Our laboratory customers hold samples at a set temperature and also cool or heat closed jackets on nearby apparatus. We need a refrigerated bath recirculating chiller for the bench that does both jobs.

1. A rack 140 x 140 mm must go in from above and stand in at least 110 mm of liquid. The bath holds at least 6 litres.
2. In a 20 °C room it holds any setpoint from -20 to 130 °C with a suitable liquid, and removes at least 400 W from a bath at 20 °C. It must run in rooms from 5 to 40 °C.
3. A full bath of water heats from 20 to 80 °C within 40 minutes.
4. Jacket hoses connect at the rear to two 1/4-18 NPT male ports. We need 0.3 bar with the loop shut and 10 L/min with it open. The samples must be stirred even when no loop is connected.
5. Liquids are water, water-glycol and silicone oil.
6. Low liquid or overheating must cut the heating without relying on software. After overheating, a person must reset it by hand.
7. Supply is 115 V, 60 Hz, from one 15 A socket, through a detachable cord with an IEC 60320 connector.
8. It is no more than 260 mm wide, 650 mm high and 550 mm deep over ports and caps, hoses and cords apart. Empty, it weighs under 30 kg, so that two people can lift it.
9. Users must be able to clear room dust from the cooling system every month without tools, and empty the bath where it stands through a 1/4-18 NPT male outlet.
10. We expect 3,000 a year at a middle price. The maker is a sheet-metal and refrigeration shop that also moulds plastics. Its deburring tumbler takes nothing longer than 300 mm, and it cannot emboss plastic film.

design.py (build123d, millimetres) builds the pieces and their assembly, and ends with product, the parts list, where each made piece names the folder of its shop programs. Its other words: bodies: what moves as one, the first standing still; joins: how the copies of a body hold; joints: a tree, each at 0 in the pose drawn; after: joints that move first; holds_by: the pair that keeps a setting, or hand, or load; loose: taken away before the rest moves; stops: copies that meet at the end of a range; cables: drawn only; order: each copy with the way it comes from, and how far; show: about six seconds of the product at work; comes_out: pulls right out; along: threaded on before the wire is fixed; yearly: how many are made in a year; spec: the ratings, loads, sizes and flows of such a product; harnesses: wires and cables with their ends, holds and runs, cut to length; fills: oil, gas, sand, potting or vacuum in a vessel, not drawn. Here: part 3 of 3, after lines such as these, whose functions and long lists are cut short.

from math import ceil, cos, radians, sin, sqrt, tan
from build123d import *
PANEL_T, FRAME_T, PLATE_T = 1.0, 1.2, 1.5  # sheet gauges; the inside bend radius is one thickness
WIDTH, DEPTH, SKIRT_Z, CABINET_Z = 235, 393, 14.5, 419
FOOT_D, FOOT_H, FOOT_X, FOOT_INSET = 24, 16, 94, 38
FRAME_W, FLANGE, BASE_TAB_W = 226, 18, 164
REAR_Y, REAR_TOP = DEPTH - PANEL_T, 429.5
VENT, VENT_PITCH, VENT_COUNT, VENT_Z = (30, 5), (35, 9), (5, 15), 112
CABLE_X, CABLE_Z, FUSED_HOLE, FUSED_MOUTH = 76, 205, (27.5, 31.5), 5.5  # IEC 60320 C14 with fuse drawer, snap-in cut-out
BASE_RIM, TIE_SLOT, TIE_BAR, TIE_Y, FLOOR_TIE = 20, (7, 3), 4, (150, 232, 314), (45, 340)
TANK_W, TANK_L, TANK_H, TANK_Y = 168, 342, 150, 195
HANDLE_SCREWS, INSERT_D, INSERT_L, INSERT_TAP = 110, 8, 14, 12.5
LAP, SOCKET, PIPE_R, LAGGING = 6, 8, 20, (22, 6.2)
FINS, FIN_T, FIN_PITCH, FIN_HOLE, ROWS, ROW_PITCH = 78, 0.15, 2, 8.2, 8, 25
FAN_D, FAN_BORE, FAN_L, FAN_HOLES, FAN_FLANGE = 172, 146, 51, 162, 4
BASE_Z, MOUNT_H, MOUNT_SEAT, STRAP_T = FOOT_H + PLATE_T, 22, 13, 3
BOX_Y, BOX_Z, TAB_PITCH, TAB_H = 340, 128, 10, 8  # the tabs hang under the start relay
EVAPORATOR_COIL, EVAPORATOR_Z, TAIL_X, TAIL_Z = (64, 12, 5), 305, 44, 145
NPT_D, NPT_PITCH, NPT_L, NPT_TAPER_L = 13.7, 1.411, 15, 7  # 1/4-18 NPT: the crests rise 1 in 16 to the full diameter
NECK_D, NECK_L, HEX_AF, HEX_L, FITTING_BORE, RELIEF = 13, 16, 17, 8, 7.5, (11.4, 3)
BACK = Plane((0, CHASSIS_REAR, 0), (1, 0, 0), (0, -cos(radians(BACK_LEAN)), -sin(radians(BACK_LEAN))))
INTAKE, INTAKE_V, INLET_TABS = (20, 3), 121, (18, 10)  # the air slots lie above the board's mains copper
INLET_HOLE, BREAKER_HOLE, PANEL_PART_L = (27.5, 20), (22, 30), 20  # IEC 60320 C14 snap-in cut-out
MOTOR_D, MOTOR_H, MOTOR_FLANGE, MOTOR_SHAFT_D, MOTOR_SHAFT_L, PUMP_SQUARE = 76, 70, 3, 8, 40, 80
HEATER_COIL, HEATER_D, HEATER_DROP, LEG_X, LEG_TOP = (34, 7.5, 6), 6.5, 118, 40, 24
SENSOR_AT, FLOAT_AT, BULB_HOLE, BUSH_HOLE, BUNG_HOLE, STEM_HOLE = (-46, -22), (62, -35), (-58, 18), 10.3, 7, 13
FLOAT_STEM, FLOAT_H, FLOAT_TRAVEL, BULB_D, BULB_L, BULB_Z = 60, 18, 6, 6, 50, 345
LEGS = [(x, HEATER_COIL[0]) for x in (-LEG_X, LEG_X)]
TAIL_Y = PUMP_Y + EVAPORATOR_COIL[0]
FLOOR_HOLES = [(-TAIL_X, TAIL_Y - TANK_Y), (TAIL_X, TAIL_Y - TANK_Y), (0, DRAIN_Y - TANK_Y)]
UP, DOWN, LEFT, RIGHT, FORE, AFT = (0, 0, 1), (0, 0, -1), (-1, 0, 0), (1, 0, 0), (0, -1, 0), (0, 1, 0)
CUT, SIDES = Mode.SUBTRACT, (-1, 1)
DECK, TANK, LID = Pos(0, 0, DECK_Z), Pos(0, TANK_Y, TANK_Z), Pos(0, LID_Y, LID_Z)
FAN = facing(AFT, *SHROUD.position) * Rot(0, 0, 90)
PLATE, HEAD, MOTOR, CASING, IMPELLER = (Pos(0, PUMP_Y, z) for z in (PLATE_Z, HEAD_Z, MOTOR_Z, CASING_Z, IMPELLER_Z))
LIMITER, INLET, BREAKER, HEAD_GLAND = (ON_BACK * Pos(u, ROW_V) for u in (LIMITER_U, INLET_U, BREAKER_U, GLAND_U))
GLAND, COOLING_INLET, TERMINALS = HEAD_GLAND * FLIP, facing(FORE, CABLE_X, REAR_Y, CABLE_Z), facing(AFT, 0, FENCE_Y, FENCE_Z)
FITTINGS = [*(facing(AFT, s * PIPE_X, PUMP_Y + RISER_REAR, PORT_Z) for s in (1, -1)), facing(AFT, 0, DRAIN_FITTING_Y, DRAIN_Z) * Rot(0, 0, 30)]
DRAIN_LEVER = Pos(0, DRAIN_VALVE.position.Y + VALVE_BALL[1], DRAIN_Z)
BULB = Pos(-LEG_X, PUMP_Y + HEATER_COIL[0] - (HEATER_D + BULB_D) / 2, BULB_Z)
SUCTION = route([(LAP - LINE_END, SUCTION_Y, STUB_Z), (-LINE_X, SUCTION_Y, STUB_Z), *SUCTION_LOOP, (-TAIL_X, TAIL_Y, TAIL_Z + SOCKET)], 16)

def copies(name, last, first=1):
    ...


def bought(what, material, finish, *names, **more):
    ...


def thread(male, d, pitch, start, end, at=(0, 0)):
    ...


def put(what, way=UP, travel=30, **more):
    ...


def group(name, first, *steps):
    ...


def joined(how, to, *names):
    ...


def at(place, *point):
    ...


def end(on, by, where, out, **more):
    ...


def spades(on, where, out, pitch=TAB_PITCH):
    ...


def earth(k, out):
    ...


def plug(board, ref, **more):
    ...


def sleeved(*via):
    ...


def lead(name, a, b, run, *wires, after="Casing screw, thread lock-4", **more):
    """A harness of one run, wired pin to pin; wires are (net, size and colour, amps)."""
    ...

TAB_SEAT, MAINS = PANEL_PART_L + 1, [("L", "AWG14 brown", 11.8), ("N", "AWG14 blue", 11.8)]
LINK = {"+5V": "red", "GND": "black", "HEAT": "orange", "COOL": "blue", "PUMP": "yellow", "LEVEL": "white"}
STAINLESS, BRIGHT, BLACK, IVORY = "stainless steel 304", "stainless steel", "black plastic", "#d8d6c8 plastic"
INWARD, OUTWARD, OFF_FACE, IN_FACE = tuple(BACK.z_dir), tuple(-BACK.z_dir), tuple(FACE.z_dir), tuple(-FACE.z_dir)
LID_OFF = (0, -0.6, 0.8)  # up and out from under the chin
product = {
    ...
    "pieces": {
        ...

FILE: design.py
        **bought("weld pin 4 x 6", "steel", "#dcd9d0 paint", "Roof pin"),
        **bought("weld stud M4 x 12", STAINLESS, BRIGHT, "Deck stud", threads=[thread(True, 4, 0.7, 1, 12)]),
        **bought("weld stud M4 x 25", STAINLESS, BRIGHT, "Bond stud", threads=[thread(True, 4, 0.7, 1, 25)]),  # earths heater and head plate
        **bought("ISO7045 M4x10", STAINLESS, BRIGHT,
                 *(f"{n} screw" for n in ("Frame", "Side", "Rim", "Drain", "Condenser", "Shroud", "Plate", "Cover")),
                 "Fan screw, thread lock", "Motor screw, thread lock", "Casing screw, thread lock"),
        **bought("CLINCH M4", "steel", "zinc steel", *(f"{n} nut" for n in ("Frame", "Side", "Rim", "Drain", "Condenser", "Shroud", "Fan", "Cover"))),
        **bought("CLINCH M4", "stainless steel 17-4PH", BRIGHT, "Plate nut"),
        **bought("CLINCH M6", "steel", "zinc steel", "Foot nut", "Mount nut"),
        **bought("TAPPING 3.5x9.5", STAINLESS, BRIGHT, "Bezel screw", "Control screw"),
        **bought("knurled blind moulding insert M5, 8 x 14", "brass C360", "brass", "Handle insert", threads=[thread(False, 5, 0.8, 0, INSERT_TAP)]),
        **bought("ISO7045 M5x12", STAINLESS, BRIGHT, "Handle screw"),
        **bought("ISO7045 M3x6", STAINLESS, BRIGHT, "Board screw"),
        **bought("ISO4017 M6x30", "steel", "zinc steel", "Mount bolt, thread lock"),
        **bought("ISO4026 M3x4", STAINLESS, BRIGHT, "Set screw, thread lock"),
        **bought("ISO7089 M5", STAINLESS, BRIGHT, "Stop washer"),
        **bought("ISO4032 M4", STAINLESS, BRIGHT, "Deck nut", "Earth nut", "Bond nut"),
        **bought("all-metal lock nut DIN 980 V M6", STAINLESS, BRIGHT, "Impeller nut", threads=[thread(False, 6, 1, 0, 6)]),
        **bought("ISO4035 M10x1", STAINLESS, BRIGHT, "Bush nut", "Limiter nut"),
        **bought("STANDOFF M3x10", "steel", "zinc steel", "Standoff"),
        **bought("toothed lock washer DIN 6798 A 4.3", "stainless spring steel 301", BRIGHT, "Earth washer"),  # drawn without its teeth
        **bought("STUD M4x12", "steel", "zinc steel", "Earth stud"),
        **bought("GLAND M16", "PA6", BLACK, "Gland"),
        **bought("gland lock nut M16 x 1.5", "PA6", BLACK, "Gland nut", threads=[thread(False, 16, 1.5, 0, 5)]),
    },
    "bodies": {
        "cabinet": ["Base-1"],
        "lid": ["Lid-1", "Lid seal-1", "Handle-1", *copies("Handle insert", 2), *copies("Handle screw", 2)],
        "pump": ["Motor rotor-1", "Slinger-1", "Shaft-1", "Set screw, thread lock-1", "Impeller-1", "Impeller nut-1"],
        "fan": ["Fan rotor-1"], "float": ["Float-1"], "rocker": ["Rocker-1"], "knob": ["Limiter knob-1"], "drain cap": ["Cap-3"],
        "drain lever": ["Drain lever-1"],
    },
    "joints": [
        # nothing guides the lid: it lies on its foam by its own weight and lifts off
        {"name": "lid", "type": "slide", "on": "cabinet", "moves": "lid", "at": at(LID), "axis": LID_OFF, "range": [0, 130], "loose": True},
        {"name": "pump", "type": "hinge", "on": "cabinet", "moves": "pump", "at": at(MOTOR), "axis": DOWN},
        {"name": "fan", "type": "hinge", "on": "cabinet", "moves": "fan", "at": at(FAN, 0, 0, FAN_L), "axis": AFT},
        {"name": "float", "type": "slide", "on": "cabinet", "moves": "float", "at": at(PLATE, *FLOAT_AT, FLOAT_H - FLOAT_STEM), "axis": DOWN,
         "range": [0, FLOAT_TRAVEL], "holds_by": "load"},
        {"name": "breaker", "type": "hinge", "on": "cabinet", "moves": "rocker", "at": at(BREAKER), "axis": RIGHT, "range": [-20, 0],
         "holds_by": ["Breaker-1", "Rocker-1"]},
        {"name": "limit", "type": "hinge", "on": "cabinet", "moves": "knob", "at": at(LIMITER), "axis": INWARD, "range": [-135, 135],
         "holds_by": ["Limiter-1", "Limiter knob-1"]},
        {"name": "valve", "type": "hinge", "on": "cabinet", "moves": "drain lever", "at": at(DRAIN_LEVER), "axis": DOWN, "range": [0, 90],
         "holds_by": ["Drain valve-1", "Drain lever-1"]},
        # the two port caps unscrew as the drain's does; all three seal on PTFE tape
        {"name": "drain", "type": "screw", "on": "cabinet", "moves": "drain cap", "at": at(FITTINGS[2]), "axis": AFT, "pitch": NPT_PITCH,
         "range": [0, 2520], "comes_out": True},
    ],
    "stops": [{"joint": "float", "at": end, "between": ["Float-1", "Float switch-1"]} for end in (0, FLOAT_TRAVEL)],
    "joins": [
        # nuts, studs and standoffs are clinched: the sheet flows into their grooves
        *joined("press", "Base-1", *copies("Foot nut", 4), *copies("Mount nut", 4), *copies("Frame nut", 4), "Earth stud-2"),
        *joined("press", "Front frame-1", *copies("Side nut", 4)),
        *joined("press", "Rear panel-1", *copies("Side nut", 8, 5), *copies("Rim nut", 2), *copies("Drain nut", 2)),
        *joined("press", "End plate-1", *copies("Condenser nut", 4, 3), *copies("Shroud nut", 4, 3)),
        *joined("press", "End plate-2", *copies("Condenser nut", 2), *copies("Shroud nut", 2)),
        *joined("press", "Shroud-1", *copies("Fan nut", 2)),
        *joined("press", "Deck-1", *copies("Plate nut", 4)),
        *joined("press", "Chassis-1", *copies("Cover nut", 4), *copies("Standoff", 4), "Earth stud-1"),
        # interference fits
        *joined("press", "Motor rotor-1", "Slinger-1"), *joined("press", "Casing-1", "Pipe O-ring-1"),
        *joined("press", "Bung-1", "Head plate-1", "Chassis-1"),
        *joined("overmould", "Handle-1", *copies("Handle insert", 2)), *joined("overmould", "Insulation-1", "Tank-1"),
        # the hairpins are expanded from inside into fins and end plates
        *(join for plate in ("Fin stack-1", "End plate-1", "End plate-2") for join in joined("crimp", plate, *copies("Hairpin", ROWS))),
        # seam, stud and TIG welds
        *joined("weld", "Deck-1", "Tank-1", *copies("Deck stud", 2)), *joined("weld", "Cover-1", "Roof pin-1"),
        *joined("weld", "Tank-1", "Evaporator-1", "Drain pipe-1", *copies("Coil stay", 2)),
        *joined("weld", "Evaporator-1", *copies("Coil stay", 2)), *joined("weld", "Drain pipe-1", "Fitting-3"),
        *joined("weld", "Head plate-1", "Front riser-1", "Rear riser-1"), *joined("weld", "Rear riser-1", "Front riser-1", *copies("Fitting", 2)),
        *joined("weld", "Pump pipe-1", "Fitting-1"), *joined("weld", "Pump pipe-2", "Fitting-2"),
        *joined("weld", "Pipe stay-1", "Head plate-1", *copies("Pump pipe", 2)), *joined("weld", "Head plate-1", "Bond stud-1", *copies("Pump pipe", 2)),
        # the refrigerant joints are torch brazed in silver alloy
        *(join for k in range(1, ROWS) for join in joined("solder", f"Return bend-{k}", *copies("Hairpin", k + 1, k))),
        *joined("solder", "Discharge line-1", "Compressor-1", f"Hairpin-{ROWS}"), *joined("solder", "Liquid line-1", "Hairpin-1", "Drier-1"),
        *joined("solder", "Capillary-1", "Drier-1", "Reducer-1"), *joined("solder", "Evaporator-1", "Reducer-1", "Suction line-1"),
        *joined("solder", "Compressor-1", "Suction line-1"), *joined("solder", "Control board-1", "LED display-1"),
        *joined("glue", "Drain pipe-1", "Drain sleeve-1"), *joined("glue", "Suction line-1", "Suction sleeve-1"), *joined("glue", "Lid-1", "Lid seal-1"),
        *joined("glue", "Evaporator-1", *copies("Tail sleeve", 2)),
        *joined("glue", "Fitting-3", "Drain valve-1"),  # anaerobic thread sealant for 150 C
        *joined("glue", "Bezel-1", "Foil-1", "Pane-1", "Keymat-1"), *joined("glue", "Front panel-1", "Badge-1"),
        *joined("snap", "Chassis-1", "Inlet-1", "Breaker-1"), *joined("snap", "Front frame-1", *copies("Catch", 4)),
        *joined("snap", "Rear panel-1", "Cooling inlet-1"), *joined("snap", "Compressor-1", "Terminal cover-1"),
        *([f"Ball stud-{k}", f"Catch-{k}", "snap"] for k in range(1, 5)),
        *joined("clamp", "Phial clip-1", "Heater-1", "Limiter phial-1"),
    ],
    "cables": [{"d": 1.2, "finish": BRIGHT, "through": [  # the limiter's capillary
        ["cabinet", at(BULB, 0, 0, BULB_L), UP], ["cabinet", at(PLATE, *BULB_HOLE, -6), UP], ["cabinet", at(HEAD, *BULB_HOLE, 4), UP],
        ["cabinet", at(HEAD, BULB_HOLE[0], 36, 10), AFT], ["cabinet", at(LIMITER, -12, -11, PANEL_PART_L), OUTWARD]]}],
    "harnesses": [
        lead("Inlet lead", spades("Inlet-1", at(INLET, 0, INLET_TABS[1] / 2, TAB_SEAT), INWARD, INLET_TABS[0]),
             spades("Breaker-1", at(BREAKER, 0, -8, TAB_SEAT), INWARD, 11), [95], *MAINS),
        lead("Supply lead", spades("Breaker-1", at(BREAKER, 0, 8, TAB_SEAT), INWARD, 11), plug("Power", "J1"), [47], *MAINS),
        lead("Earth lead", spades("Inlet-1", at(INLET, 0, -INLET_TABS[1] / 2, TAB_SEAT), INWARD), earth(1, RIGHT), [48], ("PE", "AWG14 green-yellow", 0)),
        lead("Pump lead", end("Motor-1", "lead", at(MOTOR, MOTOR_D / 2, 0, 55), RIGHT), plug("Power", "J3", keyed="red housing"), [90],
             ("MOTOR", "AWG20 black", 1.1), ("N", "AWG20 blue", 1.1)),
        lead("Sensor lead", end("Sensor-1", "lead", at(PLATE, *SENSOR_AT, LEG_TOP), UP), plug("Control", "J2"), [100],
             ("PT", "AWG26 PTFE red", 0), ("GND", "AWG26 PTFE white", 0)),
        lead("Float lead", end("Float switch-1", "lead", at(PLATE, *FLOAT_AT, LEG_TOP), UP), plug("Control", "J3"), [100],
             ("+5V", "AWG26 PTFE red", 0.1), ("LEVEL", "AWG26 PTFE white", 0.1)),
        lead("Link", plug("Power", "J5"), plug("Control", "J1"), [162], *((net, f"AWG24 {colour}", 0.2) for net, colour in LINK.items())),
        {"name": "Heater leads", "after": "Casing screw, thread lock-4",
         "ends": {"board": plug("Power", "J2", keyed="white housing"), "limiter": spades("Limiter-1", at(LIMITER, 0, 7, TAB_SEAT), INWARD, 14),
                  **{name: spades("Heater-1", at(PLATE, *leg, LEG_TOP + 1), UP) for name, leg in zip(("left", "right"), LEGS)}},
         "runs": [["board", 52, "limiter"], ["limiter", 72, "left"], ["board", 105, "right"]],
         "wires": [["HEATER", "board.1", "limiter.2", "AWG16 silicone brown", 7.4], ["LIMITED", "limiter.1", "left.1", "AWG16 silicone brown", 7.4],
                   ["N", "board.2", "right.1", "AWG16 silicone blue", 7.4]]},
        # the fan's two tabs are linked to the supply's inside the compressor's terminal box
        {"name": "Fan lead", "after": "Deck nut-2",
         "ends": {"fan": end("Fan-1", "lead", at(FAN * Rot(0, 0, -45), FAN_BORE / 2 + 2, 0, FAN_L - 4), (1, 0, -1)),
                  "plant": spades("Compressor-1", (1.5 * TAB_PITCH, BOX_Y, BOX_Z - 1), DOWN)},
         "holds": {"floor": {"tie": "Base-1", "at": (*FLOOR_TIE, BASE_Z + 3), "along": LEFT},
                   **{f"rim {k}": {"tie": "Base-1", "at": (FRAME_W / 2 - PLATE_T - 3, y, FOOT_H + BASE_RIM - TIE_BAR / 2), "along": AFT}
                      for k, y in enumerate(TIE_Y, 1)}},
         "runs": [sleeved("fan", 92, "rim 1", 82, "rim 2", 82, "rim 3", 86, "floor", 118, (8, BOX_Y, 75), "plant")],
         "wires": [["COMPRESSOR", "fan.1", "plant.1", "AWG18 black", 0.3], ["N", "fan.2", "plant.2", "AWG18 blue", 0.3]]},
        {"name": "Plant leads", "after": "Deck nut-2",
         "ends": {"inlet": spades("Cooling inlet-1", at(COOLING_INLET, 0, FUSED_MOUTH + INLET_TABS[1] / 2, TAB_SEAT), FORE, INLET_TABS[0]),
                  "earth": spades("Cooling inlet-1", at(COOLING_INLET, 0, FUSED_MOUTH - INLET_TABS[1] / 2, TAB_SEAT), FORE),
                  "base": earth(3, RIGHT), "plant": spades("Compressor-1", (-TAB_PITCH, BOX_Y, BOX_Z - 1), DOWN)},
         "holds": {name: {"tie": "Rear panel-1", "at": (column * VENT_PITCH[0], REAR_Y - 4.5, VENT_Z + row * VENT_PITCH[1]), "along": LEFT, "after": "@rear"}
                   for name, column, row in (("upper", 2, 4.5), ("lower", 1, -4.5))},
         "runs": [sleeved("inlet", 94, "upper", 105, "lower", 120, (-6, BOX_Y, 72), "plant"), ["earth", 90, "upper"], ["lower", 70, "base"]],
         "wires": [["COMPRESSOR", "inlet.1", "plant.1", "AWG18 brown", 3.3], ["N", "inlet.2", "plant.2", "AWG18 blue", 3.3],
                   ["PE", "earth.1", "base.1", "AWG18 green-yellow"], ["PE", "base.1", "plant.3", "AWG18 green-yellow"]]},
        # the head's cord plugs into the cabinet; its bare end goes through the gland before it is terminated
        {"name": "Cooling cable", "after": "Casing screw, thread lock-4",
         "ends": {"board": plug("Power", "J4", keyed="blue housing", fitted_in_place=True), "head": {**earth(2, AFT), "fitted_in_place": True},
                  "top": {"by": "strip", "at": at(GLAND, 0, 0, -16), "along": INWARD},
                  "cabinet": end("Cooling inlet-1", "C13", at(COOLING_INLET, 0, FUSED_MOUTH, -2.5), AFT, row=RIGHT, after="Side screw-8")},
         "holds": {"gland": {"by": "Gland-1", "at": at(GLAND, 0, 0, 9), "along": OUTWARD}},
         "runs": [sleeved("board", 70, "top"), ["head", 75, "top"], ["top", 25, "gland", 380, "cabinet"]],
         "cables": [{"kind": "3x0.82 cable, SJT", "d": 8, "from": "top", "to": "cabinet",
                     "cores": [["COMPRESSOR", "1", "1", "brown", 3.3], ["N", "2", "2", "blue", 3.3], ["PE", "3", "3", "green-yellow", 0]]}],
         "wires": [["COMPRESSOR", "board.1", "top.1", "AWG18 brown", 3.3], ["N", "board.2", "top.2", "AWG18 blue", 3.3],
                   ["PE", "head.1", "top.3", "AWG18 green-yellow"]]},
    ],
    "order": [
        {"put": ["Base-1"]},
        put(copies("Foot nut", 4)), put([*copies("Mount nut", 4), "Earth stud-2"], DOWN), put("Earth washer-3"),
        put(copies("Frame nut", 2), AFT), put(copies("Frame nut", 4, 3), FORE), put(copies("Foot", 4), DOWN),
        group("right plate", "End plate-1", put(copies("Condenser nut", 4, 3), AFT, 10), put(copies("Shroud nut", 4, 3), FORE, 10)),
        group("left plate", "End plate-2", put(copies("Condenser nut", 2), AFT, 10), put(copies("Shroud nut", 2), FORE, 10)),
        group("shroud", "Shroud-1", put(copies("Fan nut", 2), FORE), put(["Fan-1", "Fan rotor-1"], AFT), put(copies("Fan screw, thread lock", 2), AFT, 60)),
        group("frame", "Front frame-1", put(copies("Side nut", 4), AFT)),
        group("condenser", "Fin stack-1", put("@right plate", RIGHT), put("@left plate", LEFT),
              put(copies("Hairpin", ROWS), LEFT, 200), put(copies("Return bend", ROWS - 1), RIGHT),
              put("@shroud", AFT, 90), put(copies("Shroud screw", 4), AFT, 60), put("@frame", FORE), put(copies("Condenser screw", 4), FORE)),
        put("@condenser", UP, 40), put(copies("Frame screw", 2), FORE),
        group("compressor", "Compressor-1", put("Suction line-1", LEFT, 50), put(copies("Grommet", 4), DOWN), put(copies("Mount sleeve", 4), DOWN)),
        put("@compressor", UP, 250), put(copies("Mount washer", 4)),
        *(put(copies("Mount bolt, thread lock", k + 1, k), path=[[0, 0, 35], [s * 60, 0, 0]]) for s, k in ((-1, 1), (1, 3))),
        put(["Discharge line-1", "Liquid line-1"], RIGHT, 40), put("Drier-1", AFT), put("Capillary-1", AFT, 80), put("Reducer-1"),
        group("drain", "Drain pipe-1", put("Fitting-3", AFT)),
        group("coil", "Evaporator-1", *(put(f"Coil stay-{k}", (s, -1, 0)) for k, s in enumerate(SIDES, 1))),
        # all is welded, leak tested and passivated before the foam is poured
        group("bath", "Deck-1", put("Tank-1", DOWN), put(copies("Deck stud", 2), DOWN), put("@coil", UP, 270), put("@drain", DOWN),
              put(copies("Plate nut", 4), DOWN), put("Insulation-1", in_place="poured")),
        put("@bath", UP, 270), put(copies("Deck nut", 2), DOWN), put("Terminal cover-1", AFT, 40), put("Drain sleeve-1", in_place="opened"),
        group("rear", "Rear panel-1", put([*copies("Side nut", 8, 5), *copies("Rim nut", 2), *copies("Drain nut", 2)], FORE), put("Cooling inlet-1", AFT, 40)),
        put("@rear", path=[[0, 0, -10.6], [0, 50, 0]]), put([*copies("Frame screw", 4, 3), *copies("Rim screw", 2)], AFT),
        put("Drain plate-1", AFT), put(copies("Drain screw", 2), AFT),
        put("Suction sleeve-1", in_place="opened"), put("Tail sleeve-1", LEFT, 90), put("Tail sleeve-2", RIGHT, 90), put(copies("Catch", 4), FORE),
        group("feed", "Pump pipe-1", put("Fitting-1", AFT)), group("return", "Pump pipe-2", put("Fitting-2", AFT)),
        group("bezel", "Bezel-1", put("Pane-1", OFF_FACE), put("Foil-1", OFF_FACE), put("Keymat-1", IN_FACE, 60),
              group("display", "Control board-1", put("LED display-1", OFF_FACE)), put("@display", IN_FACE, 60), put(copies("Control screw", 4), IN_FACE, 60)),
        group("chassis", "Chassis-1", put(copies("Cover nut", 4), INWARD), put(copies("Standoff", 4), OUTWARD), put("Earth stud-1", DOWN),
              put("@bezel", FORE, 60), put(copies("Bezel screw", 2), IN_FACE), put("Gland-1", OUTWARD), put("Gland nut-1", INWARD),
              put("Inlet-1", OUTWARD, 40), put(["Breaker-1", "Rocker-1"], OUTWARD, 40),
              put(["Limiter-1", "Limiter knob-1"], path=[tuple(BACK.z_dir * 22), [0, -30, 150]]), put("Limiter nut-1", OUTWARD),
              put("Power board-1", INWARD), put(copies("Board screw", 4), INWARD)),
        {"group": "motor", "steps": [{"put": ["Motor-1", "Motor rotor-1"]}, put("Slinger-1", DOWN, 40)]},
        group("head", "Head plate-1", put("Front riser-1"), put("Rear riser-1"), put(["Pipe stay-1", "Bond stud-1"]),
              put(["@feed", "@return"], path=[[0, 6, 12], [0, 0, 150]]),
              put("Heater-1", DOWN, 170), put("Sensor-1", DOWN, 170), put(["Float switch-1", "Float-1"], DOWN, 170), put(copies("Bush nut", 4), UP, 40),
              put(copies("Post", 4), DOWN, 140), put(copies("Spacer, thread lock", 4)), put("Bond nut-1"), put("@chassis", UP, 40),
              put(copies("Stem grommet", 4), UP, 20),
              *(put(f"Earth washer-{k}", path=[[0, 0, 24], [x, 0, 0]]) for k, x in ((1, -40), (2, 40))),
              # the phial hangs on the limiter's capillary and is fed down through the bung's hole
              put("Phial clip-1", FORE, 12), put("Limiter phial-1", UP, 35), put("Bung-1"),
              put("@motor", UP, 180), put(copies("Motor screw, thread lock", 4), UP, 150), put("Shaft-1", DOWN, 140), put("Set screw, thread lock-1", RIGHT, 20),
              put("Casing-1", DOWN, 50), put(["Bush-1", "Pipe O-ring-1"], DOWN), put("Impeller-1", DOWN), put("Impeller nut-1", DOWN), put("Casing cover-1", DOWN),
              put(copies("Casing screw, thread lock", 4), DOWN)),
        put("Gasket-1"), put(copies("Stop washer", 4)), put("@head", UP, 160), put(copies("Plate screw", 4)),
        *(put(f"Earth nut-{k}", path=[[0, 0, 24], [x, 0, 0]]) for k, x in enumerate((-40, 40, -130), 1)),
        group("cover", "Cover-1", put("Roof pin-1", DOWN)), put("@cover", path=[[0, 0, 6], [0, 30, 150]]), put(copies("Cover screw", 4), OUTWARD),
        put("Side panel-1", LEFT), put("Side panel-2", RIGHT), put(copies("Side screw", 4), FORE), put(copies("Side screw", 8, 5), AFT),
        group("grille", "Front panel-1", put(copies("Ball stud", 4), AFT), put("Badge-1", FORE)), put("@grille", FORE, 50),
        put(["Drain valve-1", "Drain lever-1"], AFT), put(copies("Cap", 3), AFT),
        group("handle", "Handle-1", put(copies("Handle insert", 2), DOWN)),
        group("lid", "Lid-1", put("@handle"), put(copies("Handle screw", 2), DOWN), put("Lid seal-1", DOWN)),
        put("@lid", LID_OFF, 130),
    ],
    "fills": [{"in": "Tank-1", "of": "water", "litres": 7}],  # the plant also holds about 130 g of R134a
    "spec": {
        "size": [WIDTH, None, 588], "grams": 27000, "volts": 115, "watts": 1290, "ip": 20, "rpm": 3200, "range_c": [-25, 150], "bar": 0.5,
        "wetted": ["Tank-1", "Evaporator-1", "Heater-1", "Casing-1", "Impeller-1", "Shaft-1", "Head plate-1", "Drain pipe-1", "Pipe O-ring-1",
                   "Casing cover-1", "Bush-1", "Impeller nut-1", "Sensor-1", "Float switch-1", "Float-1", "Limiter phial-1", "Phial clip-1",
                   "Motor rotor-1", "Set screw, thread lock-1", *copies("Casing screw, thread lock", 4), *copies("Post", 4),
                   *copies("Coil stay", 2), *copies("Pump pipe", 2), *copies("Fitting", 3), *copies("Cap", 3),
                   "Drain valve-1", "Drain lever-1"],
        "meets": ["water", "glycol", "silicone oil"], "mates": [[name, "1/4 NPT"] for name in (*copies("Fitting", 2), "Drain valve-1")], "hot": {"Heater-1": 170},
        "loads": [{"in": "Discharge line-1", "bar": 25}, {"in": "Evaporator-1", "bar": 17}, {"joint": "pump", "newton_metres": 0.15}],
        "flows": [
            {"of": "water", "bar": 0.5, "in": at(CASING, 9, 0, 0), "out": at(FITTINGS[0], 0, 0, NECK_L + HEX_L), "bore": 6},
            {"of": "water", "bar": 0.02, "in": at(TANK, *FLOOR_HOLES[2], -TANK_H - 3), "out": at(FITTINGS[2], 0, 0, NECK_L + HEX_L), "bore": 6},
            # the low side; the circuit goes on through compressor, condenser, drier and capillary
            {"of": "R134a", "bar": 17, "in": (TAIL_X, TAIL_Y, TAIL_Z + 3 * SOCKET), "out": tuple(SUCTION @ 0.02), "bore": 5},
        ],
    },
    "show": [{"light": True, "seconds": 1}, {"move": {"lid": 130}, "seconds": 1.5},
             {"move": {"pump": 2160, "fan": 1800}, "seconds": 3, "steady": True}, {"move": {"lid": 0}, "seconds": 1}],
}
